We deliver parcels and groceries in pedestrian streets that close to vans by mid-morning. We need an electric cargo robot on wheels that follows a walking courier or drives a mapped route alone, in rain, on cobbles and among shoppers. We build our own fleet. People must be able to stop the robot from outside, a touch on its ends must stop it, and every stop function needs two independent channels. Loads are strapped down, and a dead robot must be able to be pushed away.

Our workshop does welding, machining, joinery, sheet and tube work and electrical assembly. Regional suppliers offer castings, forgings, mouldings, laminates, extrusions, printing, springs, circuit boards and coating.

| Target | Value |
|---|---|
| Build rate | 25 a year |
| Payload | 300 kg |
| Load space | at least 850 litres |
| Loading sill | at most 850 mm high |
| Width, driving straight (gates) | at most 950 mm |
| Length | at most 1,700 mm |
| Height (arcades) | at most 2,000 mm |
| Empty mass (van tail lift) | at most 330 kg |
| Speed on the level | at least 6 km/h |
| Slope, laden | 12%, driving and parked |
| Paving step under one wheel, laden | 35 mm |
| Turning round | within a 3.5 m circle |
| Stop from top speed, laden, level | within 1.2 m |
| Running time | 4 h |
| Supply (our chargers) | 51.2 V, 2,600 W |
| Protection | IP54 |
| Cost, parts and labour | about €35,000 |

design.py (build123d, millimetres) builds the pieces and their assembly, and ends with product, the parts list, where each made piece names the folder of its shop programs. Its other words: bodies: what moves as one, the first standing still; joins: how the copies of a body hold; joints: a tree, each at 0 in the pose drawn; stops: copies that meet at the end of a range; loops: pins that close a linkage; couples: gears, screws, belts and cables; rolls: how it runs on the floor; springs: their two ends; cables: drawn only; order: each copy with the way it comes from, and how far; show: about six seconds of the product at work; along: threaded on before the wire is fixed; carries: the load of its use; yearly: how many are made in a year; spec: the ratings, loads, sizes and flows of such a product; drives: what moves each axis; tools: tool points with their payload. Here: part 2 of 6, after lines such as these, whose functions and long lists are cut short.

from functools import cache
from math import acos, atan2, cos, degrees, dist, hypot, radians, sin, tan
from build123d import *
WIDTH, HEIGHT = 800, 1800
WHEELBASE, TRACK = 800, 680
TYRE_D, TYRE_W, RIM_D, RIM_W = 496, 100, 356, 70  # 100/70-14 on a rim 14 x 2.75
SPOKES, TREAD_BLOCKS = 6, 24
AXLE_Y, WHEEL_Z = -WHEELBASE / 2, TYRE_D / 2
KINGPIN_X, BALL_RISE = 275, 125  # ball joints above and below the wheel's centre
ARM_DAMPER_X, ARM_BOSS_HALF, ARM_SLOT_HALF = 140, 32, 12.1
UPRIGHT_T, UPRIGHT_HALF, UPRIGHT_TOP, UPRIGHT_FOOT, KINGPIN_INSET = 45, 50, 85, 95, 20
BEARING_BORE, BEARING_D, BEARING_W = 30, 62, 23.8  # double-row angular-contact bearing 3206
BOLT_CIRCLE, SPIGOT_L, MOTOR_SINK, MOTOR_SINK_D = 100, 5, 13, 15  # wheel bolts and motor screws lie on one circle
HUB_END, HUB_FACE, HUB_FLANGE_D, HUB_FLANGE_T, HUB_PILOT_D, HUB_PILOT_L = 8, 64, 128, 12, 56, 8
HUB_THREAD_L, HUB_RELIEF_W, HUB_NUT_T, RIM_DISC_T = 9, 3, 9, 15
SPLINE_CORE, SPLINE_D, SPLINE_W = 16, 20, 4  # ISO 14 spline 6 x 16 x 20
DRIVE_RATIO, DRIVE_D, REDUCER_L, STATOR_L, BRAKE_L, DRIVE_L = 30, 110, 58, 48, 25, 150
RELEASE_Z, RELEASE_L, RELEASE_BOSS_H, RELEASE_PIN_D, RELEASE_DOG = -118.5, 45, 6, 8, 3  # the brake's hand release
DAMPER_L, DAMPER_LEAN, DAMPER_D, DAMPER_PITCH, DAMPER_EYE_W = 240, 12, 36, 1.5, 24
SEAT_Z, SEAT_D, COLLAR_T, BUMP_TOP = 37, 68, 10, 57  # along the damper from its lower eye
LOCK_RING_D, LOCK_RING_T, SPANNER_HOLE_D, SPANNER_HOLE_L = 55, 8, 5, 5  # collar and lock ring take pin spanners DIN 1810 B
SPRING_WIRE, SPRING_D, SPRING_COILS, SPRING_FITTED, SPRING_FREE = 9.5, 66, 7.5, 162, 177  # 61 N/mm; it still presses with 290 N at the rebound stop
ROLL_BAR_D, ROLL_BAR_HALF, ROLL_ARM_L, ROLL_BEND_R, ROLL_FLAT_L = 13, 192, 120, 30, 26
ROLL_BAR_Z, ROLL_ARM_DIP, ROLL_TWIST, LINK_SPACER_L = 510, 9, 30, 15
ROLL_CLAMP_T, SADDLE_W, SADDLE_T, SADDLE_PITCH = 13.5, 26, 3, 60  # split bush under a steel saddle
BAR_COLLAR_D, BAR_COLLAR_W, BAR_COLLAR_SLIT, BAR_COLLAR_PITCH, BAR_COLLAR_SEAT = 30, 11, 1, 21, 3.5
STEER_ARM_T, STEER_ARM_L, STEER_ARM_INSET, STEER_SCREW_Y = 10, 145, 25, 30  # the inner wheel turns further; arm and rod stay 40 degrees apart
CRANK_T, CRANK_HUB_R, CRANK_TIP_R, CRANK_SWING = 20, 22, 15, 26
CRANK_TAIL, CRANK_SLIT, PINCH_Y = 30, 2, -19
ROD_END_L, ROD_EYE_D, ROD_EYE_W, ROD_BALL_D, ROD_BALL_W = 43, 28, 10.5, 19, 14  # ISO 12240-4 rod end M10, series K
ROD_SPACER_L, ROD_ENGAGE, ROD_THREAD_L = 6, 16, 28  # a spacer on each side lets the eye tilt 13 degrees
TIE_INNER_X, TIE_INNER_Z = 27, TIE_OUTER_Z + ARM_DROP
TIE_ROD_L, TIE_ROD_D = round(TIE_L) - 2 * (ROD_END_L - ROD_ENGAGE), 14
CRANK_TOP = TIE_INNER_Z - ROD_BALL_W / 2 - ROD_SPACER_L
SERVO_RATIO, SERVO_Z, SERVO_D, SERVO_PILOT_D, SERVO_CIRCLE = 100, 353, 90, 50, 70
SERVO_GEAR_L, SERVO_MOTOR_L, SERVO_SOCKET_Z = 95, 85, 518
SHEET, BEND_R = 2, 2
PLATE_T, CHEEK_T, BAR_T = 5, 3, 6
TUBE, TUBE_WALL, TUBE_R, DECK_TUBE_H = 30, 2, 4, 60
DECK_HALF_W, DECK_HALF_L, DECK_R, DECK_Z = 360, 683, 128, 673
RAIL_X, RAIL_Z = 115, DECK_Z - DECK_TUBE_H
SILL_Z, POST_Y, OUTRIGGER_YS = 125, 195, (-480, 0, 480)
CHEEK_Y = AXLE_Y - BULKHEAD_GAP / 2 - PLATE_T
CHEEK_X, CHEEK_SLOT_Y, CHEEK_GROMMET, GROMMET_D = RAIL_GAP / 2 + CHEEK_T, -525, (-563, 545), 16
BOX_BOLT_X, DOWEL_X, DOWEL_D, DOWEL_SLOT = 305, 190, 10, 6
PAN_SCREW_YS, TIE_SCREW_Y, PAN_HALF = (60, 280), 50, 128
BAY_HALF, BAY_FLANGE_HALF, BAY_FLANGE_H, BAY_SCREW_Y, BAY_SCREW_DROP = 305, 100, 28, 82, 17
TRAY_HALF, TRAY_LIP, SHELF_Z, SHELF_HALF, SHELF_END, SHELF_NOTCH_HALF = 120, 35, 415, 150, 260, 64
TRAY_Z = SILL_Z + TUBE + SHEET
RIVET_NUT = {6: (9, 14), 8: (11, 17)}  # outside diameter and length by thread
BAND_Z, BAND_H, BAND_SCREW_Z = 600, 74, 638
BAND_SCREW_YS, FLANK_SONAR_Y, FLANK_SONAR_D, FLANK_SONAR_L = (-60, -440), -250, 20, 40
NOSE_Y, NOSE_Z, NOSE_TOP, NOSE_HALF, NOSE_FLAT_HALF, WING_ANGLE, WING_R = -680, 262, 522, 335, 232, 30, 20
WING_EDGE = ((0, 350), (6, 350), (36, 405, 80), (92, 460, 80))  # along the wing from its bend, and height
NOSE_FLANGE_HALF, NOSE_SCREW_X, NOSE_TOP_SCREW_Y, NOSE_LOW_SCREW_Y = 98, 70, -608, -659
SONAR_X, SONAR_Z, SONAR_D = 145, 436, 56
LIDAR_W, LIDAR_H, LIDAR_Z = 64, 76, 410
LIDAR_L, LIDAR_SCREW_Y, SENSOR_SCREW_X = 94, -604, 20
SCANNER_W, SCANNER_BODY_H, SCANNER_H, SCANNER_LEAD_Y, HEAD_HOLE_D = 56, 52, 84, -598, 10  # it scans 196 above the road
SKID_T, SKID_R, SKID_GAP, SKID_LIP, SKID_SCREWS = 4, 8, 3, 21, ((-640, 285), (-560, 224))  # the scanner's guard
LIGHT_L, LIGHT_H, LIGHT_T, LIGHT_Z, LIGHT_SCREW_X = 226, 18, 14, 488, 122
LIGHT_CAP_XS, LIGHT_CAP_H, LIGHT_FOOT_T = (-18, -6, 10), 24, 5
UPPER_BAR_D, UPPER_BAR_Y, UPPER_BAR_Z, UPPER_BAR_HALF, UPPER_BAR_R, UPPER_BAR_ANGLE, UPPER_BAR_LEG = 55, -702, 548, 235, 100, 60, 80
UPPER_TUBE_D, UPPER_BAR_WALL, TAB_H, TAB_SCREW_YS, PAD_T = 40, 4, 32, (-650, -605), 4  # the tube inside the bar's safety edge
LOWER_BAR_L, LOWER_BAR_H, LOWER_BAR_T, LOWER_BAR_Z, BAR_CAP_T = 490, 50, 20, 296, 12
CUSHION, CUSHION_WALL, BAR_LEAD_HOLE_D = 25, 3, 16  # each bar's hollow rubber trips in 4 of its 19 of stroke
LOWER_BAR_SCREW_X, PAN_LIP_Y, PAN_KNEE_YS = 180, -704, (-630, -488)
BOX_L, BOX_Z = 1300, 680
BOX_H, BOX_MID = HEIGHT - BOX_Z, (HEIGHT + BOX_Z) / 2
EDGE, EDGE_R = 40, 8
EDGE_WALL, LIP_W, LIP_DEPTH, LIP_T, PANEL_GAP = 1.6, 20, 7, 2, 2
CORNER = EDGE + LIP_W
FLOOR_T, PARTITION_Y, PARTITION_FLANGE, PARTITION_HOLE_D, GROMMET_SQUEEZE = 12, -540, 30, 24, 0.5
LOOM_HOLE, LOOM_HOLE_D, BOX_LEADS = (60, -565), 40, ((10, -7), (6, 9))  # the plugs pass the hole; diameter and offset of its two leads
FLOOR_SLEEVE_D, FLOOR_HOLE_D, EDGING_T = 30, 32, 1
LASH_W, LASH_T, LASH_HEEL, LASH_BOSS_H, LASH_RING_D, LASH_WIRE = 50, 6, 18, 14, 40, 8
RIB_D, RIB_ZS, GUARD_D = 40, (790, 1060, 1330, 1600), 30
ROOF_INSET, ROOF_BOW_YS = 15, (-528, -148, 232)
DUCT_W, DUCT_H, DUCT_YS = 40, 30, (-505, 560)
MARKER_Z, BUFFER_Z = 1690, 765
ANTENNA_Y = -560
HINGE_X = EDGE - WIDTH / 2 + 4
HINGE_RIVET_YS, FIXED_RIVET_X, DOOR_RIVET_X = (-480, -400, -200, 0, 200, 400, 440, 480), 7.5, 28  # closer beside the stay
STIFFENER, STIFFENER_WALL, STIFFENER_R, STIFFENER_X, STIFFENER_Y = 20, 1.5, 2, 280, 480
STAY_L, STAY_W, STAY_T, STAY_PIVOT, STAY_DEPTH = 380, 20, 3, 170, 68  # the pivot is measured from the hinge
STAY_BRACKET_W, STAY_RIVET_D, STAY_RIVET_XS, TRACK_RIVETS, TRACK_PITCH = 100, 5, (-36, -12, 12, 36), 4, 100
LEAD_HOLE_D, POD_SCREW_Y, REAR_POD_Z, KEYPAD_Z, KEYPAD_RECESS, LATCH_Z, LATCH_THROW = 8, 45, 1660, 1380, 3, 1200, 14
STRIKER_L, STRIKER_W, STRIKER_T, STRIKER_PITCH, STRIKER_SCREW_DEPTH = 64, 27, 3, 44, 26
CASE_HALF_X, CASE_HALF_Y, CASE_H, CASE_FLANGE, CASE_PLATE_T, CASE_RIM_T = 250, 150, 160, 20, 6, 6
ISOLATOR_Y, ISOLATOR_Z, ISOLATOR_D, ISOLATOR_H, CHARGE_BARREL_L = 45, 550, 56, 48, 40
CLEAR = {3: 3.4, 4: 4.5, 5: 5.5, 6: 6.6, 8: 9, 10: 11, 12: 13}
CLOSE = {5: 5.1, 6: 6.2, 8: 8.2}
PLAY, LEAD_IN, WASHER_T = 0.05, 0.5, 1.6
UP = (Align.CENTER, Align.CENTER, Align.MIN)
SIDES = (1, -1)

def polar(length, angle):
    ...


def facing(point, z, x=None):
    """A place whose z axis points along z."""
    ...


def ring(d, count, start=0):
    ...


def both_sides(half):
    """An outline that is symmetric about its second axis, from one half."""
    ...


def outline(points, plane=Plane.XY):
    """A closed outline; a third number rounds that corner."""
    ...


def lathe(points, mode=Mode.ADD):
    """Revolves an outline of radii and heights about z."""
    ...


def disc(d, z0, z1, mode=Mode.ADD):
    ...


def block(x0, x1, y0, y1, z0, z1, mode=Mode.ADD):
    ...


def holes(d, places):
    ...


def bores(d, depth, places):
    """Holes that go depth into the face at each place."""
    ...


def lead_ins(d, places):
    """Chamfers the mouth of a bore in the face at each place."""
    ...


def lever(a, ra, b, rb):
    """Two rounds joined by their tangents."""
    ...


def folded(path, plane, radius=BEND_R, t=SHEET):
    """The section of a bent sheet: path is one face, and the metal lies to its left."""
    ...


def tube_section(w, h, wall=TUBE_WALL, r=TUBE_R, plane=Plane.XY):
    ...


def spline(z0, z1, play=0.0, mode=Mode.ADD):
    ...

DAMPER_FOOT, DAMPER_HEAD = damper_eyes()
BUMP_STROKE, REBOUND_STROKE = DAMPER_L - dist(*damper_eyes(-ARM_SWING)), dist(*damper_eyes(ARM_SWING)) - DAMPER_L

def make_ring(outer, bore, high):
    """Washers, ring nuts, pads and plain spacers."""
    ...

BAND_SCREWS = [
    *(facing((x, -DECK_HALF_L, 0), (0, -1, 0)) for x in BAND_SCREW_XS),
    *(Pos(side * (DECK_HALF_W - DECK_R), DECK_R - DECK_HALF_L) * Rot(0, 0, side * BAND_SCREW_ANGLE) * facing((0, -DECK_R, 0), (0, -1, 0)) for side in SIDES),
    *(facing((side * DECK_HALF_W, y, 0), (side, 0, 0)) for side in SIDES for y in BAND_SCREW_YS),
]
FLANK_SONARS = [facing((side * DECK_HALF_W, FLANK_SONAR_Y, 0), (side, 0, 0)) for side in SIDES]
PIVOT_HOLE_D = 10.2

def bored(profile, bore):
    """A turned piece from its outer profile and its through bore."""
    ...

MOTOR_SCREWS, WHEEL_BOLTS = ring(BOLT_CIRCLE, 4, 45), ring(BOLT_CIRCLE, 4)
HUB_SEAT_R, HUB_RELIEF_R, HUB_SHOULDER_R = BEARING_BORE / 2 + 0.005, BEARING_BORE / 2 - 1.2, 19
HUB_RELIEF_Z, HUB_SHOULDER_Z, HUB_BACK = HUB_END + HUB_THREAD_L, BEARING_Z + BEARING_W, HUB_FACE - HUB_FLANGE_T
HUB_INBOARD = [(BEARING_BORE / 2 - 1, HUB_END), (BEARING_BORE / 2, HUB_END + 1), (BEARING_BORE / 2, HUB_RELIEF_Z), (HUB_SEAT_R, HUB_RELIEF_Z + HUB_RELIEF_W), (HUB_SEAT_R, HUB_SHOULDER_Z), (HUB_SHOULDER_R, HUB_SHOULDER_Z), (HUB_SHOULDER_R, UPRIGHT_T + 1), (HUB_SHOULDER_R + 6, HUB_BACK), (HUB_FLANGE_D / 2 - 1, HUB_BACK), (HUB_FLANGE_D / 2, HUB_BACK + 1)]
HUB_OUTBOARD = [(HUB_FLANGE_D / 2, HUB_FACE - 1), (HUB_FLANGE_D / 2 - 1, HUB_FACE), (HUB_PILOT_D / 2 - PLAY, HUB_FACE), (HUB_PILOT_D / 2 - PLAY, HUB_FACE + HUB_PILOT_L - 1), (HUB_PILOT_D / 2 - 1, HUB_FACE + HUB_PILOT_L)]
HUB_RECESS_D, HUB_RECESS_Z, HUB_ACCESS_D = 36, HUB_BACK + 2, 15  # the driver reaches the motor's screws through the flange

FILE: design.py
def make_hub():
    with BuildPart() as hub:
        lathe([(0, HUB_END), *HUB_INBOARD, *HUB_OUTBOARD, (HUB_RECESS_D / 2, HUB_FACE + HUB_PILOT_L), (HUB_RECESS_D / 2, HUB_RECESS_Z), (0, HUB_RECESS_Z)])
        lathe([(HUB_RELIEF_R, HUB_RELIEF_Z), (BEARING_BORE, HUB_RELIEF_Z), (BEARING_BORE, HUB_RELIEF_Z + HUB_RELIEF_W), (HUB_RELIEF_R, HUB_RELIEF_Z + HUB_RELIEF_W)], Mode.SUBTRACT)
        spline(HUB_END, HUB_RECESS_Z, mode=Mode.SUBTRACT)
        lead_ins(SPLINE_CORE, [facing((0, 0, HUB_END), (0, 0, -1))])
        holes(10, WHEEL_BOLTS)
        holes(HUB_ACCESS_D, MOTOR_SCREWS)
    return hub.part


def make_hub_nut():
    with BuildPart() as nut:
        disc(44, 0, HUB_NUT_T)
        Hole(BEARING_BORE / 2)
        with PolarLocations(22, 4):
            Box(4, 5, 2 * HUB_NUT_T, mode=Mode.SUBTRACT)
        lathe([(19, 0), (23, 0), (23, 2)], Mode.SUBTRACT)
    return nut.part


RIM_FACE = KINGPIN_X - KINGPIN_INSET + HUB_FACE - TRACK / 2


def make_rim():
    r, half, top = RIM_D / 2, RIM_W / 2, RIM_FACE + RIM_DISC_T
    barrel = [(r - 17, 14), (r - 6, half - 6), (r - 4, half + 5), (r + 13, half + 5, 2), (r + 13, half), (r, half), (r, half - 12), (r - 12, 10)]
    with BuildPart() as rim:
        lathe([*barrel, *((x, -z, *rest) for x, z, *rest in reversed(barrel))])
        lathe([(0, top + 8), (24, top + 8, 4), (30, top), (68, top), (68, RIM_FACE), (HUB_PILOT_D / 2, RIM_FACE), (HUB_PILOT_D / 2, top - 4), (0, top - 4)])
        with BuildPart(mode=Mode.PRIVATE) as spoke:
            for radius, z, wide in ((62, RIM_FACE + RIM_DISC_T / 2, 30), (r - 14, 4, 16)):
                with BuildSketch(Plane.YZ.offset(radius)), Locations((0, z)):
                    RectangleRounded(wide, RIM_DISC_T - 2, 3)
            loft()
        with PolarLocations(0, SPOKES, 15):
            add(spoke.part)
        holes(CLEAR[10], WHEEL_BOLTS)
    return rim.part


def make_tyre():
    r, bead, half = TYRE_D / 2, RIM_D / 2, RIM_W / 2
    side = [(bead, half - 9), (bead, half), (bead + 14, half), (bead + 15, half + 7), (bead + 34, TYRE_W / 2 + 2, 20), (r - 8, TYRE_W / 2 - 12, 30), (r, 12, 40)]
    inside = [(r - 10, 12), (r - 19, half - 3), (bead + 34, half + 7), (bead + 16, half - 7)]
    with BuildPart() as tyre:
        lathe([*side, *((x, -z, *rest) for x, z, *rest in reversed(side)), *((x, -z) for x, z in reversed(inside)), *inside])
        with BuildPart(mode=Mode.PRIVATE) as groove:
            extrude(outline([(r + 2, 7), (r - 4, 7), (r - 8, 27), (r - 24, TYRE_W / 2), (r + 2, TYRE_W / 2)], Plane.XZ), 4, both=True)
        with PolarLocations(0, TREAD_BLOCKS), Locations(Rot(12, 0, 0), Rot(0, 0, 180 / TREAD_BLOCKS) * Rot(168, 0, 0)):
            add(groove.part, mode=Mode.SUBTRACT)
    return tyre.part


# Wheel drive: a sealed gear motor, drawn along z from its mounting face; the planet wheels have no teeth

SHAFT_D, OUTPUT_D, SUN_D, PLANET_D = 12, 25, 18, 24
DRIVE_FLANGE_T, DRIVE_SOCKET_L = 15, 16
STATOR_END = -REDUCER_L - STATOR_L
BRAKE_END = STATOR_END - BRAKE_L


def planets(z0, z1):
    with PolarLocations((SUN_D + PLANET_D) / 2 + 0.5, 3):
        disc(PLANET_D, z0, z1)


def make_drive_reducer():
    with BuildPart() as housing:
        lathe([(OUTPUT_D / 2 + PLAY, 0), (25, 0), (25, SPIGOT_L), (BEARING_D / 2 - 0.5, SPIGOT_L), (BEARING_D / 2 - 0.02, SPIGOT_L - 0.5), (BEARING_D / 2 - 0.02, 0), (58, 0), (58, -DRIVE_FLANGE_T), (44, -DRIVE_FLANGE_T), (44, 8 - REDUCER_L), (DRIVE_D / 2, 6 - REDUCER_L), (DRIVE_D / 2, -REDUCER_L), (34, -REDUCER_L), (34, -12), (OUTPUT_D / 2 + PLAY, -12)])
        bores(8, DRIVE_FLANGE_T, MOTOR_SCREWS)
    return housing.part


def make_drive_output():
    with BuildPart() as output:
        disc(67, -24, -12.1)
        planets(0.1 - REDUCER_L, -24)
        disc(OUTPUT_D, -12.1, HUB_END - 0.5)
        spline(HUB_END - 0.5, HUB_SHOULDER_Z + 6, 0.02)
    return output.part


def make_drive_stator():
    with BuildPart() as stator:
        disc(DRIVE_D, STATOR_END, -REDUCER_L)
        for z in range(STATOR_END + 5, -REDUCER_L - 5, 7):
            lathe([(DRIVE_D / 2 - 4, z), (DRIVE_D, z), (DRIVE_D, z + 3), (DRIVE_D / 2 - 4, z + 3)], Mode.SUBTRACT)
        with Locations(facing((0, 0, -REDUCER_L - STATOR_L / 2), (1, 0, 0))):
            disc(22, 40, DRIVE_D / 2 + DRIVE_SOCKET_L)
        disc(64, STATOR_END + 8, -REDUCER_L - 8, Mode.SUBTRACT)
        Hole(SHAFT_D / 2 + PLAY)
    return stator.part


def make_drive_rotor():
    with BuildPart() as rotor:
        disc(63, STATOR_END + 8.1, -REDUCER_L - 8.1)
        disc(SHAFT_D, BRAKE_END - 9, 2 - REDUCER_L)
        disc(SUN_D, 2 - REDUCER_L, -25)
    return rotor.part


def make_brake():
    with BuildPart() as brake:
        disc(85, BRAKE_END, STATOR_END)
        disc(68, STATOR_END - 8, STATOR_END, Mode.SUBTRACT)
        disc(SHAFT_D + 2, BRAKE_END, STATOR_END, Mode.SUBTRACT)
    return brake.part


def make_encoder():
    with BuildPart() as encoder:
        disc(40, BRAKE_END - 13, BRAKE_END)
        disc(SHAFT_D + 1, BRAKE_END - 10, BRAKE_END, Mode.SUBTRACT)
    return encoder.part


RELEASE = facing((-DRIVE_D / 2, 0, RELEASE_Z), (-1, 0, 0), (0, 0, 1))


def make_drive_cover():
    """The release lever's dog runs in a quarter slot of the boss."""
    r, wall, dog = DRIVE_D / 2, 2.5, RELEASE_DOG / 2
    with BuildPart() as boss:
        disc(22, -2, RELEASE_BOSS_H)
        extrude(outline([(-dog, dog), (9, dog), (9, -9, 7), (-dog, -9)], Plane.XY.offset(RELEASE_BOSS_H - RELEASE_DOG)), RELEASE_DOG, mode=Mode.SUBTRACT)
    with BuildPart() as cover:
        lathe([(0, -DRIVE_L), (r, -DRIVE_L, 12), (r, STATOR_END), (r - wall, STATOR_END), (r - wall, wall - DRIVE_L, 12 - wall), (0, wall - DRIVE_L)])
        add(RELEASE * boss.part)
        bores(RELEASE_PIN_D + 2 * PLAY, 2 * RELEASE_BOSS_H, [RELEASE * Pos(0, 0, RELEASE_BOSS_H)])
    return cover.part


def make_release_lever():
    """A quarter turn lifts the brake's armature, so that a dead droid can be pushed; its cam and detent lie inside the brake."""
    arm = RELEASE_BOSS_H + 0.1
    with BuildPart() as release:
        disc(RELEASE_PIN_D, -12.4, arm)
        disc(12, -6, -3)
        block(0, 7.5, -RELEASE_DOG / 2, RELEASE_DOG / 2, arm - RELEASE_DOG, arm)
        extrude(Pos(0, 0, arm) * lever((0, 0), 10, (RELEASE_L, 0), 6), 5)
    return release.part


# Coil-over damper, drawn along z from its lower eye

DAMPER_MOUTH, DAMPER_TOP, DAMPER_ROD_D = BUMP_TOP + BUMP_STROKE, DAMPER_L - 19, 12
PISTON_Z, COLLAR_Z = DAMPER_MOUTH + 8 + REBOUND_STROKE, SEAT_Z + SPRING_FITTED


def damper_eye(z):
    with Locations(Pos(0, 0, z) * Rot(90, 0, 0)):
        Cylinder(13, DAMPER_EYE_W - 6)
        Cylinder(8, DAMPER_EYE_W)
        Hole(5 + PLAY)


def make_damper_body():
    with BuildPart() as body:
        disc(DAMPER_D, DAMPER_MOUTH, DAMPER_TOP)
        disc(16, DAMPER_TOP, DAMPER_L - 7)
        disc(DAMPER_D - 6, DAMPER_MOUTH + 8, DAMPER_TOP - 6, Mode.SUBTRACT)
        disc(DAMPER_ROD_D + 2 * PLAY, DAMPER_MOUTH, DAMPER_MOUTH + 8, Mode.SUBTRACT)
        damper_eye(DAMPER_L)
    return body.part


def make_damper_rod():
    """With its spring seat, bump stop and piston."""
    guide = SPRING_D / 2 - SPRING_WIRE - 0.5
    with BuildPart() as rod:
        lathe([(0, 7), (8, 7), (8, SEAT_Z - 7), (SEAT_D / 2, SEAT_Z - 4), (SEAT_D / 2, SEAT_Z), (guide, SEAT_Z), (guide, SEAT_Z + 4), (17, SEAT_Z + 4), (13, BUMP_TOP), (0, BUMP_TOP)])
        disc(DAMPER_ROD_D, BUMP_TOP, PISTON_Z)
        disc(DAMPER_D - 6 - 2 * PLAY, PISTON_Z, PISTON_Z + 10)
        damper_eye(0)
    return rod.part


def make_spring():
    # The coils are drawn as a tube
    return make_ring(SPRING_D, SPRING_D - 2 * SPRING_WIRE, SPRING_FITTED)


COLLAR_PROFILE = [(SPRING_D / 2 - SPRING_WIRE - 1.5, -5), (SPRING_D / 2 - SPRING_WIRE - 0.5, -4), (SPRING_D / 2 - SPRING_WIRE - 0.5, 0), (SEAT_D / 2, 0), (SEAT_D / 2, COLLAR_T)]
LOCK_RING_PROFILE = [(LOCK_RING_D / 2 - LEAD_IN, 0), (LOCK_RING_D / 2, LEAD_IN), (LOCK_RING_D / 2, LOCK_RING_T)]


def spanner_holes(profile):
    """Four places round the rim of a threaded ring."""
    radius, high = profile[-1]
    return [Rot(0, 0, 90 * k) * facing((radius, 0, high / 2), (1, 0, 0)) for k in range(4)]


def threaded_ring(profile):
    r = SPANNER_HOLE_D / 2
    with BuildPart() as drilled:
        lathe([(0, 0), (r, 0), (r, -SPANNER_HOLE_L), (0, -SPANNER_HOLE_L - r / tan(radians(59)))])
    with BuildPart() as piece:
        add(bored(profile, DAMPER_D))
        with Locations(*spanner_holes(profile)):
            add(drilled.part, mode=Mode.SUBTRACT)
    return piece.part


def make_spring_collar():
    return threaded_ring(COLLAR_PROFILE)


def make_lock_ring():
    """It is jammed on the collar with 40 N m, so the thread stays loaded when the wheel hangs."""
    return threaded_ring(LOCK_RING_PROFILE)


ROLL_FLAT_T, ROLL_FLAT_W = 0.4 * ROLL_BAR_D, 1.96 * ROLL_BAR_D
ROLL_TIP, ROLL_BAR_Y = ROLL_ARM_L + ROLL_FLAT_L / 2, -AXLE_Y - POST_Y - TUBE / 2 - ROLL_CLAMP_T
LINK_FOOT = (DAMPER_FOOT[0], ARM_BOSS_HALF + LINK_SPACER_L + ROD_BALL_W / 2, DAMPER_FOOT[1])
LINK_HEAD = (ROLL_BAR_HALF + ROLL_FLAT_T / 2 + ROD_SPACER_L + ROD_BALL_W / 2, ROLL_BAR_Y - polar(ROLL_ARM_L, ROLL_ARM_DIP)[0], ROLL_BAR_Z - polar(ROLL_ARM_L, ROLL_ARM_DIP)[1])
LINK_L = dist(LINK_FOOT, LINK_HEAD)


def make_roll_bar():
    """Its back lies on x and its arms point to -y; their ends are forged flat."""
    flat, neck = ROLL_FLAT_L - ROLL_TIP, ROLL_FLAT_L - ROLL_TIP + 1.2 * ROLL_BAR_D
    with BuildPart() as bar:
        with BuildLine() as path:
            FilletPolyline((ROLL_BAR_HALF, neck), (ROLL_BAR_HALF, 0), (-ROLL_BAR_HALF, 0), (-ROLL_BAR_HALF, neck), radius=ROLL_BEND_R)
        with BuildSketch(Plane.XZ.offset(-neck)), Locations((ROLL_BAR_HALF, 0)):
            Circle(ROLL_BAR_D / 2)
        sweep(path=path.line)
        for side in SIDES:
            with BuildSketch(Plane.XZ.offset(-neck)), Locations((side * ROLL_BAR_HALF, 0)):
                Circle(ROLL_BAR_D / 2)
            with BuildSketch(Plane.XZ.offset(-flat)), Locations((side * ROLL_BAR_HALF, 0)):
                SlotOverall(ROLL_FLAT_W, ROLL_FLAT_T, rotation=90)
            loft()
            with BuildSketch(Plane.XZ.offset(-flat)), Locations((side * ROLL_BAR_HALF, 0)):
                SlotOverall(ROLL_FLAT_W, ROLL_FLAT_T, rotation=90)
            extrude(amount=ROLL_FLAT_L)
        holes(PIVOT_HOLE_D, [facing((0, -ROLL_ARM_L, 0), (1, 0, 0))])
    return bar.part


def make_roll_clamp():
    """Half of a greased bush; the bar lies on x, and the lips lie beside the saddle."""
    with BuildPart() as clamp:
        extrude(outline(both_sides([(ROLL_CLAMP_T, 0), (ROLL_CLAMP_T, ROLL_CLAMP_T, SADDLE_T)]), Plane.YZ), TUBE / 2, both=True)
        for side in SIDES:
            block(side * SADDLE_W / 2, side * TUBE / 2, -ROLL_CLAMP_T - SADDLE_T, ROLL_CLAMP_T + SADDLE_T, 0, ROLL_CLAMP_T)
        holes(ROLL_BAR_D + 2 * PLAY, [Rot(0, 90, 0)])
    return clamp.part


def make_roll_saddle():
    """Its feet lie on the post, so the screws clamp steel on steel."""
    half = [(SADDLE_PITCH / 2 + 12, -ROLL_CLAMP_T), (ROLL_CLAMP_T, -ROLL_CLAMP_T), (ROLL_CLAMP_T, ROLL_CLAMP_T)]
    with BuildPart() as saddle:
        extrude(folded(both_sides(half)[::-1], Plane.YZ, SADDLE_T, SADDLE_T), SADDLE_W / 2, both=True)
        holes(CLEAR[8], [(0, side * SADDLE_PITCH / 2) for side in SIDES])
    return saddle.part


BAR_COLLAR_SCREWS = [(0, side * BAR_COLLAR_PITCH / 2) for side in SIDES]


def make_bar_collar(cap):
    """Half of a clamp collar; the bar lies on x. The cap has the screws' seats, and the base their threads."""
    with BuildPart() as half:
        with Locations(Rot(0, 90, 0)):
            Cylinder(BAR_COLLAR_D / 2, BAR_COLLAR_W)
            Hole(ROLL_BAR_D / 2)
        split(bisect_by=Plane.XY.offset(BAR_COLLAR_SLIT / 2))
        holes(CLEAR[4] if cap else 4, BAR_COLLAR_SCREWS)
        if cap:
            with Locations(*BAR_COLLAR_SCREWS):
                disc(7.5, BAR_COLLAR_SEAT, BAR_COLLAR_D, Mode.SUBTRACT)
    return half.part


def rod_eye(place):
    with Locations(place):
        Cylinder(ROD_EYE_D / 2, ROD_EYE_W)
        Sphere(ROD_BALL_D / 2 + PLAY, mode=Mode.SUBTRACT)


def make_roll_link():
    with BuildPart() as link:
        disc(9, 10, LINK_L - 10)
        rod_eye(Rot(90, 0, 0))
        rod_eye(Pos(0, 0, LINK_L) * Rot(0, 90, 0))
    return link.part


# Steering


def make_rod_end():
    """The ball's axis is z and the shank lies on x."""
    with BuildPart() as end:
        with Locations(Rot(0, 90, 0)):
            with Locations((0, 0, 11)):
                Cone(4.4, 7.5, 9, align=UP)
            disc(15, 20, ROD_END_L - 6)
            disc(19, ROD_END_L - 6, ROD_END_L)
            disc(10, ROD_END_L - 20, ROD_END_L, Mode.SUBTRACT)
        rod_eye(Location())
    return end.part


TIE_ROD_END = [(4, TIE_ROD_L / 2), (5, TIE_ROD_L / 2 - 1), (5, TIE_ROD_L / 2 - ROD_THREAD_L - 3), (TIE_ROD_D / 2, TIE_ROD_L / 2 - ROD_THREAD_L - 7)]


def make_tie_rod():
    with BuildPart() as rod:
        lathe([(0, TIE_ROD_L / 2), *TIE_ROD_END, *((r, -z) for r, z in reversed(TIE_ROD_END)), (0, -TIE_ROD_L / 2)])
    return rod.part


def make_steering_arm():
    """The origin is on the kingpin; turned over, it serves the other hand."""
    tip = (-STEER_ARM_INSET, STEER_ARM_L)
    with BuildPart() as arm:
        with BuildSketch(Plane.XY.offset(-STEER_ARM_T / 2)):
            SlotCenterToCenter(2 * STEER_SCREW_Y, 2 * KINGPIN_INSET, rotation=90)
            add(lever((0, STEER_SCREW_Y), KINGPIN_INSET, tip, CRANK_TIP_R))
        extrude(amount=STEER_ARM_T)
        Hole(CLEAR[12] / 2)
        holes(CLOSE[8], [(0, side * STEER_SCREW_Y) for side in SIDES])
        holes(PIVOT_HOLE_D, [tip])
    return arm.part


PINCH = facing((CRANK_HUB_R, PINCH_Y, CRANK_T / 2), (1, 0, 0))


def make_crank_blank():
    with BuildPart() as crank:
        with BuildSketch():
            add(lever((0, 0), CRANK_HUB_R, (0, STEER_ARM_L - 1), CRANK_TIP_R))
            add(outline(both_sides([(CRANK_HUB_R, -CRANK_TAIL, 4), (CRANK_HUB_R, 0)])))
            with Locations((0, STEER_ARM_L)):
                SlotCenterToCenter(2 * TIE_INNER_X, 2 * CRANK_TIP_R)
        extrude(amount=CRANK_T)
        fillet([edge for edge in crank.edges().filter_by(Axis.Z) if abs(edge.center().Y - STEER_ARM_L + CRANK_TIP_R) < 0.01 and abs(edge.center().X) < CRANK_HUB_R], 8)
    return crank.part


def make_crank():
    """Its hub is slit, and a pinch bolt draws it tight on the spline."""
    with BuildPart() as crank:
        add(make_crank_blank())
        spline(0, CRANK_T, mode=Mode.SUBTRACT)
        lead_ins(SPLINE_CORE, [(0, 0, CRANK_T)])
        holes(10, [(side * TIE_INNER_X, STEER_ARM_L) for side in SIDES])
        holes(8, [PINCH])
        bores(CLEAR[8], CRANK_HUB_R, [PINCH])
        block(-CRANK_SLIT / 2, CRANK_SLIT / 2, -CRANK_TAIL, 0, 0, CRANK_T, Mode.SUBTRACT)
    return crank.part


# Steering servo, drawn along z from its mounting face; the planet wheels have no teeth

SERVO_TOP, SERVO_COLLAR, SERVO_THREAD = SERVO_GEAR_L + SERVO_MOTOR_L, CRANK_TOP - SERVO_Z, 16
SERVO_TIP = SERVO_COLLAR - CRANK_T + 0.5
SERVO_BRAKE_D, SERVO_BRAKE_Z, SERVO_BRAKE_END = 56, SERVO_TOP - 34, SERVO_TOP - 10
# The brake's hand release points between damper and bulkhead, where a long driver reaches it over the tyre
SERVO_RELEASE = Plane((*polar(50, -22), SERVO_SOCKET_Z - SERVO_Z), z_dir=(*polar(1, -22), 0))


def make_servo_reducer():
    with BuildPart() as housing:
        lathe([(OUTPUT_D / 2 + PLAY, -4), (SERVO_PILOT_D / 2 - 0.5, -4), (SERVO_PILOT_D / 2, -3.5), (SERVO_PILOT_D / 2, 0), (SERVO_D / 2, 0), (SERVO_D / 2, SERVO_GEAR_L), (34, SERVO_GEAR_L), (34, 22), (OUTPUT_D / 2 + PLAY, 22)])
        bores(8, SERVO_THREAD, ring(SERVO_CIRCLE, 4, 45))
    return housing.part


def make_servo_output():
    with BuildPart() as output:
        disc(67, 22.1, 36)
        planets(36, SERVO_GEAR_L - 0.1)
        disc(OUTPUT_D, SERVO_COLLAR, 22.1)
        spline(SERVO_TIP, SERVO_COLLAR, 0.02)
        disc(6, SERVO_TIP, SERVO_TIP + SERVO_THREAD, Mode.SUBTRACT)
    return output.part


def make_servo_stator():
    with BuildPart() as stator:
        with BuildSketch(Plane.XY.offset(SERVO_GEAR_L)):
            RectangleRounded(80, 80, 16)
        extrude(amount=SERVO_MOTOR_L)
        with Locations(facing((0, 0, SERVO_SOCKET_Z - SERVO_Z), (0, 1, 0))):
            disc(20, 30, 54)
        # The release's pin is drawn as one with its boss
        with Locations(Location(SERVO_RELEASE)):
            disc(14, -20, 0)
        with BuildSketch(SERVO_RELEASE):
            RegularPolygon(3, 6, major_radius=False)
        extrude(amount=-8, mode=Mode.SUBTRACT)
        disc(44, SERVO_GEAR_L + 10, SERVO_BRAKE_Z, Mode.SUBTRACT)
        disc(SERVO_BRAKE_D, SERVO_BRAKE_Z, SERVO_BRAKE_END, Mode.SUBTRACT)
        disc(SHAFT_D + 2 * PLAY, SERVO_GEAR_L, SERVO_TOP, Mode.SUBTRACT)
    return stator.part


def make_servo_rotor():
    with BuildPart() as rotor:
        disc(43, SERVO_GEAR_L + 10.1, SERVO_BRAKE_Z - 0.1)
        disc(SHAFT_D, SERVO_GEAR_L - 2, SERVO_TOP + 8)
        disc(SUN_D, 37, SERVO_GEAR_L - 2)
    return rotor.part


def make_servo_brake():
    with BuildPart() as brake:
        disc(SERVO_BRAKE_D - 2 * PLAY, SERVO_BRAKE_Z, SERVO_BRAKE_END)
        disc(SHAFT_D + 2, SERVO_BRAKE_Z, SERVO_BRAKE_END, Mode.SUBTRACT)
    return brake.part


def make_servo_encoder():
    with BuildPart() as encoder:
        lathe([(SHAFT_D / 2 + 1, 0), (32, 0), (32, 20, 5), (0, 20), (0, 10), (SHAFT_D / 2 + 1, 10)])
    return encoder.part


# Band, noses, bars and covers


def make_band():
    """z = 0 is the height of its screws."""
    with BuildPart() as band:
        path = [(DECK_HALF_W, -0.5), (DECK_HALF_W, -DECK_HALF_L), (-DECK_HALF_W, -DECK_HALF_L), (-DECK_HALF_W, -0.5)]
        extrude(folded(path, Plane.XY.offset(BAND_Z - BAND_SCREW_Z), DECK_R), BAND_H)
        bores(7, 2 * SHEET, BAND_SCREWS)
        bores(FLANK_SONAR_D + 0.5, 2 * SHEET, FLANK_SONARS)
    return band.part


DECK_HOLES = [(side * BOX_BOLT_X, y) for side in SIDES for y in OUTRIGGER_YS]
DOWELS = [(DOWEL_X, OUTRIGGER_YS[0]), (-DOWEL_X, OUTRIGGER_YS[-1])]


def make_deck():
    with BuildPart() as deck:
        with BuildSketch():
            RectangleRounded(2 * DECK_HALF_W - 1, 2 * DECK_HALF_L - 1, DECK_R)
        extrude(amount=SHEET)
        holes(CLEAR[10], DECK_HOLES + DOWELS)
        holes(LOOM_HOLE_D, [LOOM_HOLE])
    return deck.part


NOSE_FACE = facing((0, 0, 0), (0, -1, 0), (1, 0, 0))


def make_nose():
    """y = 0 is its front face, and z the height above ground."""
    low, high = NOSE_Z + BEND_R + SHEET, NOSE_TOP - BEND_R - SHEET
    tangent = (WING_R + SHEET) * tan(radians(WING_ANGLE / 2))
    corner = NOSE_FLAT_HALF + tangent
    tip = (NOSE_HALF, (NOSE_HALF - corner) * tan(radians(WING_ANGLE)))
    wing_l = dist((corner, 0), tip) - tangent
    with BuildPart() as nose:
        extrude(folded([(-tip[0], tip[1]), (-corner, 0), (corner, 0), tip], Plane.XY.offset(WING_EDGE[0][1]), WING_R), high - WING_EDGE[0][1])
        wing = Plane((corner + polar(tangent, WING_ANGLE)[0], polar(tangent, WING_ANGLE)[1], 0), x_dir=(*polar(1, WING_ANGLE), 0), z_dir=(*polar(1, WING_ANGLE - 90), 0))
        scrap = [*WING_EDGE[1:], (wing_l, high - 18), (wing_l + 5, high - 18), (wing_l + 5, low), (WING_EDGE[1][0], low)]
        for sketch in (outline(scrap, wing), outline(scrap, wing).mirror(Plane.YZ)):
            extrude(sketch, 2 * SHEET, both=True, mode=Mode.SUBTRACT)
        block(-NOSE_FLAT_HALF, NOSE_FLAT_HALF, 0, SHEET, low, high)
        flanges = [(NOSE_TOP_SCREW_Y - NOSE_Y + 12, NOSE_TOP), (0, NOSE_TOP), (0, NOSE_Z), (NOSE_LOW_SCREW_Y - NOSE_Y + 14, NOSE_Z)]
        extrude(folded(flanges, Plane.YZ), NOSE_FLANGE_HALF, both=True)
        with Locations(NOSE_FACE):
            with Locations((0, LIDAR_Z)):
                Box(LIDAR_W + 3, LIDAR_H + 3, 3 * SHEET, mode=Mode.SUBTRACT)
            for d, x, z in ((30.5, SONAR_X, SONAR_Z), (5.4, LIGHT_SCREW_X, LIGHT_Z), (CLEAR[6], LOWER_BAR_SCREW_X, LOWER_BAR_Z)):
                bores(d, 2 * SHEET, [(side * x, z) for side in SIDES])
            bores(LEAD_HOLE_D, 2 * SHEET, [(0, LIGHT_Z), (0, LOWER_BAR_Z)])
        for y, z in ((NOSE_TOP_SCREW_Y, NOSE_TOP), (NOSE_LOW_SCREW_Y, NOSE_Z)):
            bores(CLEAR[6], 2 * SHEET, [(side * NOSE_SCREW_X, y - NOSE_Y, z) for side in SIDES])
        bores(HEAD_HOLE_D, 2 * SHEET, [(side * SENSOR_SCREW_X, NOSE_LOW_SCREW_Y - NOSE_Y, NOSE_Z) for side in SIDES])
    return nose.part


def along_upper_bar(section):
    """Sweeps a section along the upper bar; its x points to the back."""
    run, back = polar(UPPER_BAR_R * tan(radians(UPPER_BAR_ANGLE / 2)) + UPPER_BAR_LEG, UPPER_BAR_ANGLE)
    corner = UPPER_BAR_HALF + UPPER_BAR_R * tan(radians(UPPER_BAR_ANGLE / 2))
    with BuildLine() as path:
        FilletPolyline((corner + run, back), (corner, 0), (-corner, 0), (-corner - run, back), radius=UPPER_BAR_R)
    sweep(Plane((corner + run, back), x_dir=(-back, run, 0), z_dir=(run, back, 0)) * section, path.line)


def make_upper_bar():
    with BuildSketch() as section:
        Circle(UPPER_TUBE_D / 2)
        Circle(UPPER_TUBE_D / 2 - UPPER_BAR_WALL, mode=Mode.SUBTRACT)
    with BuildPart() as bar:
        along_upper_bar(section.sketch)
    return bar.part


def cushion_outline():
    """The outside of the upper bar's rubber, about the tube's centre; x points to the back."""
    nose = UPPER_TUBE_D / 2 + CUSHION - UPPER_BAR_D / 2
    with BuildSketch() as sketch:
        with Locations((-nose / 2, 0)):
            SlotCenterToCenter(nose, UPPER_BAR_D)
    return sketch.sketch


def make_safety_edge():
    """The upper bar's hollow rubber, and the droid's foremost part: 50 N anywhere on it trips the stop."""
    # The switching element in its chamber is left out
    with BuildSketch() as chamber:
        offset(cushion_outline(), -CUSHION_WALL)
        Circle(UPPER_TUBE_D / 2 + CUSHION_WALL, mode=Mode.SUBTRACT)
        Rectangle(UPPER_BAR_D, UPPER_TUBE_D, align=(Align.MAX, Align.CENTER), mode=Mode.INTERSECT)
    with BuildSketch() as section:
        add(cushion_outline())
        Circle(UPPER_TUBE_D / 2, mode=Mode.SUBTRACT)
        Rectangle(UPPER_BAR_D, UPPER_TUBE_D, align=(Align.MIN, Align.CENTER), mode=Mode.SUBTRACT)
        add(chamber.sketch, mode=Mode.SUBTRACT)
    with BuildPart() as edge:
        along_upper_bar(section.sketch)
    return edge.part


UPPER_BAR_ENDS = [Pos(side * UPPER_BAR_HALF, UPPER_BAR_R) * Rot(0, 0, side * UPPER_BAR_ANGLE) * facing((side * UPPER_BAR_LEG, -UPPER_BAR_R, 0), (side, 0, 0), (0, 1, 0)) for side in SIDES]
PLUG_PRESS = 0.8


def make_bar_plug():
    """Closes the tube and the safety edge's chamber."""
    with BuildPart() as plug:
        extrude(cushion_outline(), 6)
        fillet(plug.faces().sort_by(Axis.Z)[-1].edges(), 5)
        disc(UPPER_TUBE_D - 2 * UPPER_BAR_WALL + PLUG_PRESS, -14, 0)
    return plug.part


def make_bar_tab():
    """The origin is the bar's centre."""
    end = TAB_SCREW_YS[1] - UPPER_BAR_Y + 15
    with BuildPart() as tab:
        extrude(outline([(UPPER_TUBE_D / 3, -TAB_H / 2), (end, -TAB_H / 2, 8), (end, TAB_H / 2, 8), (UPPER_TUBE_D / 3, TAB_H / 2)]), PLATE_T)
        Hole(UPPER_TUBE_D / 2)
        holes(CLEAR[8], [(y - UPPER_BAR_Y, 0) for y in TAB_SCREW_YS])
    return tab.part


def make_bar_pad():
    with BuildPart() as pad:
        with BuildSketch():
            SlotCenterToCenter(TAB_SCREW_YS[1] - TAB_SCREW_YS[0], 30)
        extrude(amount=PAD_T)
        holes(CLEAR[8], [(y - sum(TAB_SCREW_YS) / 2, 0) for y in TAB_SCREW_YS])
    return pad.part


LOWER_BAR_HOLES = [facing((0, LOWER_BAR_T / 2, side * LOWER_BAR_SCREW_X), (0, 1, 0)) for side in SIDES]
LOWER_BAR_R, BAR_LEAD_HOLE = 3, facing((0, LOWER_BAR_T / 2, 0), (0, 1, 0))


def make_lower_bar():
    """It is screwed tight on the nose, and lies across both cheeks."""
    with BuildPart() as bar:
        extrude(tube_section(LOWER_BAR_H, LOWER_BAR_T, r=LOWER_BAR_R), LOWER_BAR_L / 2, both=True)
        bores(RIVET_NUT[6][0], LOWER_BAR_T / 2, LOWER_BAR_HOLES)
        holes(BAR_LEAD_HOLE_D, [BAR_LEAD_HOLE])
    return bar.part

def make_bar_cap():
    wall = TUBE_WALL - PLUG_PRESS / 2
    with BuildPart() as cap:
        with BuildSketch():
            RectangleRounded(LOWER_BAR_H, LOWER_BAR_T, LOWER_BAR_R)
        extrude(amount=BAR_CAP_T)
        fillet(cap.faces().sort_by(Axis.Z)[-1].edges(), LOWER_BAR_R - 0.5)
        with BuildSketch():
            RectangleRounded(LOWER_BAR_H - 2 * wall, LOWER_BAR_T - 2 * wall, LOWER_BAR_R - wall)
        extrude(amount=-14)
    return cap.part


def make_contact_strip():
    """The lower bar's safety edge, a hollow rubber with closed ends; it stands on z = 0 and lies along x."""
    # The switching element in its chamber is left out
    half = LOWER_BAR_H / 2 - LOWER_BAR_R
    with BuildPart() as strip:
        for wall, mode in ((0, Mode.ADD), (CUSHION_WALL, Mode.SUBTRACT)):
            extrude(outline(both_sides([(half - wall, wall), (half - wall, CUSHION - wall, 10 - wall)]), Plane.YZ), LOWER_BAR_L / 2 - wall, both=True, mode=mode)
        bores(1, CUSHION_WALL + 1, [(BAR_LEAD_HOLE_D / 3, 0)])  # the chamber breathes through the bar
    return strip.part


def make_light_bar():
    with BuildPart() as light:
        with BuildSketch():
            SlotOverall(LIGHT_L, LIGHT_H)
        extrude(amount=LIGHT_T)
        fillet(light.faces().sort_by(Axis.Z)[-1].edges(), 4)
        with BuildSketch():
            SlotCenterToCenter(2 * LIGHT_SCREW_X, LIGHT_H - 4)
        extrude(amount=3)
        holes(CLEAR[4], [(side * LIGHT_SCREW_X, 0) for side in SIDES])
    return light.part


def make_light_cap():
    """The dark cap over each end of a light bar; the origin is its screw."""
    inner, step, outer = LIGHT_CAP_XS
    with BuildPart() as cap:
        extrude(outline([(inner, 0), (outer, 0), (outer, LIGHT_FOOT_T, 2), (step, LIGHT_FOOT_T), (step, LIGHT_T + SHEET, 4), (inner, LIGHT_T + SHEET)], Plane.XZ), LIGHT_CAP_H / 2, both=True)
        add(Pos(-LIGHT_SCREW_X, 0) * make_light_bar(), mode=Mode.SUBTRACT)
        Hole(CLEAR[4] / 2)
    return cap.part


def make_lidar():
    """It stands on z = 0 with its screws on x, and looks along -y."""
    front = NOSE_Y - LIDAR_SCREW_Y - 3
    with BuildPart() as lidar:
        block(-LIDAR_W / 2, LIDAR_W / 2, front, front + LIDAR_L, 0, LIDAR_H)
        fillet(lidar.edges().filter_by(Axis.Y), 4)
        block(12 - LIDAR_W / 2, LIDAR_W / 2 - 12, front, front + 2, 12, LIDAR_H - 12, Mode.SUBTRACT)
        bores(4, 9, [(side * SENSOR_SCREW_X, 0) for side in SIDES])
    return lidar.part


SCANNER_SCREWS = [(side * SENSOR_SCREW_X, 0) for side in SIDES]
SCANNER_Z = NOSE_Z - 2 * SHEET


def make_scanner():
    """It hangs upside down under the nose, where it sees a person who lies on the road."""
    with BuildPart() as scanner:
        with BuildSketch():
            RectangleRounded(SCANNER_W, SCANNER_W, 8)
        extrude(amount=SCANNER_BODY_H)
        lathe([(0, SCANNER_BODY_H), (22, SCANNER_BODY_H), (25, SCANNER_H - 6), (26, SCANNER_H - 6), (26, SCANNER_H, 2), (0, SCANNER_H)])
        bores(4, 9, SCANNER_SCREWS)
    return scanner.part


def make_scanner_bracket():
    """It lies flat under the belly pan, which keeps the scanner as high as the nose allows."""
    with BuildPart() as bracket:
        with BuildSketch():
            RectangleRounded(2 * (NOSE_SCREW_X + 12), SCANNER_W - 16, 6)
        extrude(amount=SHEET)
        holes(CLEAR[4], SCANNER_SCREWS)
        holes(CLEAR[6], [(side * NOSE_SCREW_X, 0) for side in SIDES])
    return bracket.part


def make_scanner_guard():
    """A skid under and ahead of the scanner, in the droid's axes: it leads a kerb's 5 kN into both cheeks. Its lip lies below the scan, and its walls behind it."""
    (high_y, high_z), (low_y, low_z) = SKID_SCREWS
    wall, under, bend, edge = CHEEK_X + SKID_T, SCANNER_Z - SCANNER_H - SKID_GAP - SKID_T, SKID_R + SKID_T, 15
    nose, front, back = NOSE_LOW_SCREW_Y - SCANNER_W / 2 - SKID_GAP - SKID_T, high_y - edge, low_y - 2 * edge
    cheek = [(front, under + bend), (back, under + bend), (back, under + 2 * bend), (low_y + edge, low_z - edge, 8), (low_y + edge, low_z + edge, 8), (high_y + edge, low_z + edge, 12), (high_y + edge, high_z + edge, 8), (front, high_z + edge, 8)]
    with BuildPart() as guard:
        extrude(folded(both_sides([(-wall, under + 2 * bend), (-wall, under)]), Plane.XZ.offset(-back), SKID_R, SKID_T), back - front)
        extrude(folded([(nose, under + SKID_LIP), (nose, under), (back, under)], Plane.YZ, SKID_R, SKID_T), wall - bend, both=True)
        for x in (CHEEK_X, -wall):
            extrude(outline(cheek, Plane.YZ.offset(x)), SKID_T)
        holes(CLEAR[8], [facing((0, y, z), (1, 0, 0)) for y, z in SKID_SCREWS])
    return guard.part


PAN_SCREWS = [*((side * RAIL_X, -y) for side in SIDES for y in PAN_SCREW_YS), *((0, AXLE_Y + side * TIE_SCREW_Y) for side in SIDES)]
PAN_SLOPE = atan2(NOSE_Z - SILL_Z, PAN_KNEE_YS[1] - PAN_KNEE_YS[0])
PAN_GROMMET = facing((0, SCANNER_LEAD_Y, NOSE_Z - (SCANNER_LEAD_Y - PAN_KNEE_YS[0]) * tan(PAN_SLOPE)), (0, sin(PAN_SLOPE), cos(PAN_SLOPE)))


def make_belly_pan():
    """In the droid's axes; its lip shows under the lower bar, and its slope passes between the walls of the scanner's guard."""
    waist, root = CHEEK_X - 1, NOSE_LOW_SCREW_Y - 1
    with BuildPart() as pan:
        extrude(folded([(-0.5, SILL_Z), (PAN_KNEE_YS[1], SILL_Z), (PAN_KNEE_YS[0], NOSE_Z), (PAN_LIP_Y, NOSE_Z)], Plane.YZ), waist, both=True)
        extrude(outline(both_sides([(PAN_HALF, -0.5), (PAN_HALF, CHEEK_Y, 12)]), Plane.XY.offset(SILL_Z)), -SHEET)
        extrude(outline(both_sides([(NOSE_FLAT_HALF + 6, PAN_LIP_Y, 12), (NOSE_FLAT_HALF + 6, NOSE_Y + 2, 8), (waist, root)]), Plane.XY.offset(NOSE_Z)), -SHEET)
        holes(7, PAN_SCREWS + [(side * NOSE_SCREW_X, NOSE_LOW_SCREW_Y) for side in SIDES])
        holes(HEAD_HOLE_D, [(side * SENSOR_SCREW_X, NOSE_LOW_SCREW_Y) for side in SIDES])
        bores(GROMMET_D, 2 * SHEET, [PAN_GROMMET])
    return pan.part


def make_side_cover():
    """Its second axis is the height above ground; the waist clears the steered tyres."""
    with BuildPart() as cover:
        extrude(outline(both_sides([(TRAY_HALF + 15, SILL_Z, 15), (TRAY_HALF, WHEEL_Z - 40, 200), (TRAY_HALF, WHEEL_Z + 110, 250), (CASE_HALF_Y + 40, BAND_Z - 60, 60), (CASE_HALF_Y + 40, BAND_Z + 8, 8)])), SHEET)
        holes(7, [(side * BAY_SCREW_Y, z - BAY_SCREW_DROP) for side in SIDES for z in (TRAY_Z, SHELF_Z)])
        holes(ISOLATOR_D + 16, [(ISOLATOR_Y, ISOLATOR_Z)])
    return cover.part


# Box

POST_H, LONG_L, CROSS_L = BOX_H - 2 * CORNER, BOX_L - 2 * CORNER, WIDTH - 2 * CORNER
MARKER_HOLE_D = 8


def edge_section():
    """The outer corner is the origin; panels and doors lie on the two lips."""
    lip = [(EDGE, 0), (EDGE, LIP_DEPTH), (CORNER, LIP_DEPTH), (CORNER, LIP_DEPTH + LIP_T), (EDGE, LIP_DEPTH + LIP_T)]
    inner = EDGE - EDGE_WALL
    return [(0, 0, EDGE_R), *lip, (EDGE, EDGE, 2), *((y, x) for x, y in reversed(lip))], [(EDGE_WALL, EDGE_WALL, EDGE_R - EDGE_WALL), (inner, EDGE_WALL), (inner, inner), (EDGE_WALL, inner)]


def edge_profile(length):
    outer, inner = edge_section()
    extrude(outline(outer), length / 2, both=True)
    extrude(outline(inner), length / 2, both=True, mode=Mode.SUBTRACT)


def make_long_edge():
    with BuildPart() as edge:
        edge_profile(LONG_L)
    return edge.part


def make_cross_edge():
    with BuildPart() as edge:
        edge_profile(CROSS_L)
    return edge.part


STAY_X, STAY_Y = HINGE_X + STAY_PIVOT, STIFFENER_Y + STIFFENER / 2
LINTEL_RIVETS = [facing((EDGE, EDGE / 2, -STAY_X + x), (1, 0, 0)) for x in STAY_RIVET_XS]


def make_lintel():
    """The cross edge over a door, which carries the stay's bracket."""
    with BuildPart() as lintel:
        edge_profile(CROSS_L)
        bores(STAY_RIVET_D + 0.1, EDGE / 2, LINTEL_RIVETS)
    return lintel.part


HINGE_POST_RIVETS = [facing((WIDTH / 2 + HINGE_X + FIXED_RIVET_X, LIP_DEPTH, y), (0, -1, 0)) for y in HINGE_RIVET_YS]
HINGE_POST_MARKER = facing((0, EDGE / 2 + 2, MARKER_Z - BOX_MID), (-1, 0, 0))
LATCH_POST_MARKER = facing((EDGE / 2 + 2, 0, MARKER_Z - BOX_MID), (0, -1, 0))
RIVET_HOLE_D = 3.1


def make_hinge_post():
    with BuildPart() as post:
        edge_profile(POST_H)
        holes(RIVET_HOLE_D, HINGE_POST_RIVETS)
        holes(MARKER_HOLE_D, [HINGE_POST_MARKER])
    return post.part


def make_latch_post():
    with BuildPart() as post:
        edge_profile(POST_H)
        holes(MARKER_HOLE_D, [LATCH_POST_MARKER])
    return post.part


STRIKER_HOLES = [facing((STRIKER_SCREW_DEPTH, EDGE, LATCH_Z - BOX_MID + side * STRIKER_PITCH / 2), (0, 1, 0)) for side in SIDES]


def make_strike_post():
    """The cargo door's latch post, which carries the striker."""
    with BuildPart() as post:
        add(make_latch_post())
        bores(RIVET_NUT[6][0], EDGE / 2, STRIKER_HOLES)
    return post.part


def make_box_corner():
    """Three legs with spigots that are bonded into the profiles."""
    legs = [facing((0, 0, 0), z, x) for x, z in (((1, 0, 0), (0, 0, 1)), ((0, 1, 0), (1, 0, 0)), ((0, 0, 1), (0, 1, 0)))]
    near, far = EDGE_WALL + 0.1, EDGE - EDGE_WALL - 0.1
    with BuildPart() as leg:
        extrude(outline([(near, near, EDGE_R - near), (far, near), (far, far), (near, far)], Plane.XY.offset(CORNER)), 30)
        block(EDGE / 4, 3 * EDGE / 4, EDGE / 4, 3 * EDGE / 4, CORNER, CORNER + 30, Mode.SUBTRACT)
    with BuildPart() as corner:
        block(0, CORNER, 0, CORNER, 0, CORNER)
        fillet([edge for edge in corner.edges() if edge.center().length < CORNER / 2 + 1], EDGE_R)
        with Locations(*legs):
            block(EDGE, CORNER, EDGE, CORNER, 0, LIP_DEPTH, Mode.SUBTRACT)
            block(EDGE, CORNER, EDGE, CORNER, LIP_DEPTH + LIP_T, CORNER, Mode.SUBTRACT)
            add(leg.part)
    return corner.part


def panel(length, width, thickness=SHEET):
    with BuildSketch() as sketch:
        RectangleRounded(length - 2 * (EDGE + PANEL_GAP), width - 2 * (EDGE + PANEL_GAP), 3)
    extrude(sketch.sketch, thickness)


def make_side_panel():
    with BuildPart() as side:
        panel(BOX_L, BOX_H)
    return side.part


def make_roof():
    """It is lapped over the profiles, so that rain runs off its edges."""
    with BuildPart() as roof:
        with BuildSketch():
            RectangleRounded(WIDTH - 2 * ROOF_INSET, BOX_L - 2 * ROOF_INSET, EDGE_R)
        extrude(amount=SHEET)
        holes(16.5, [(0, ANTENNA_Y)])
    return roof.part


BOW_L, GUARD_L, RIB_L = CROSS_L - 4, CROSS_L - 2, WIDTH - 2 * (LIP_DEPTH + BEND_R + SHEET)


def light_tube(depth, length):
    with BuildPart() as tube:
        extrude(tube_section(depth, STIFFENER, STIFFENER_WALL, STIFFENER_R), length / 2, both=True)
    return tube.part


def make_roof_bow():
    return light_tube(STIFFENER, BOW_L)


def make_partition_rib():
    return light_tube(RIB_D, RIB_L)


def make_sill_guard():
    """Level with the lip behind which it lies, so that crates slide over lip and seal."""
    return light_tube(GUARD_D, GUARD_L)


DOWEL_LINE = degrees(atan2(DOWELS[1][1], DOWELS[1][0]))


def make_floor():
    """One dowel's hole is a slot, which points at the other."""
    with BuildPart() as floor:
        panel(WIDTH, BOX_L, FLOOR_T)
        holes(FLOOR_HOLE_D, DECK_HOLES)
        holes(DOWEL_D + 0.5, DOWELS[:1])
        with BuildSketch(), Locations(DOWELS[1]):
            SlotCenterToCenter(DOWEL_SLOT, DOWEL_D + 0.5, rotation=DOWEL_LINE)
        extrude(amount=FLOOR_T, mode=Mode.SUBTRACT)
        holes(LOOM_HOLE_D, [LOOM_HOLE])
    return floor.part


def make_floor_edging():
    """Seals the plywood's edge, which is open to the weather between deck and profiles."""
    length, width = (size - 2 * (EDGE + PANEL_GAP - EDGING_T) for size in (WIDTH, BOX_L))
    with BuildPart() as edging:
        extrude(tube_section(length, width, EDGING_T, 3 + EDGING_T), FLOOR_T)
    return edging.part


def make_lashing_plate():
    """The origin is the box bolt. The plate clamps the long edge's lip and seats the lashing ring; no strap pulls on it."""
    tip = WIDTH / 2 - EDGE - 2 - BOX_BOLT_X
    with BuildPart() as plate:
        with BuildSketch(), Locations(((tip - LASH_HEEL) / 2, 0)):
            RectangleRounded(tip + LASH_HEEL, LASH_W, 8)
        extrude(amount=LASH_T)
        Hole(CLEAR[10] / 2)
    return plate.part


def make_lashing_ring():
    """It swivels on a bush under the box bolt, and so pulls on the bolt's axis. A strap's 2.5 kN tilts the sleeve with 68 N m at most; the bolt's 25 kN keep it seated to 105."""
    # Bush, swivel and ring are drawn as one
    lug = FLOOR_SLEEVE_D / 2 + LASH_WIRE / 2
    with BuildPart() as swivel:
        disc(FLOOR_SLEEVE_D, 0, LASH_BOSS_H)
        extrude(Pos(0, 0, 1) * lever((0, 0), FLOOR_SLEEVE_D / 2 + 2, (0, lug), LASH_WIRE), LASH_BOSS_H - 2)
        with Locations((0, lug + LASH_RING_D / 2, LASH_BOSS_H / 2)):
            Torus(LASH_RING_D / 2, LASH_WIRE / 2)
        Hole(CLEAR[10] / 2)
    return swivel.part


def make_cable_duct():
    with BuildPart() as duct:
        extrude(tube_section(DUCT_W, DUCT_H, 1.5, 2), DUCT_YS[1] - DUCT_YS[0])
    return duct.part
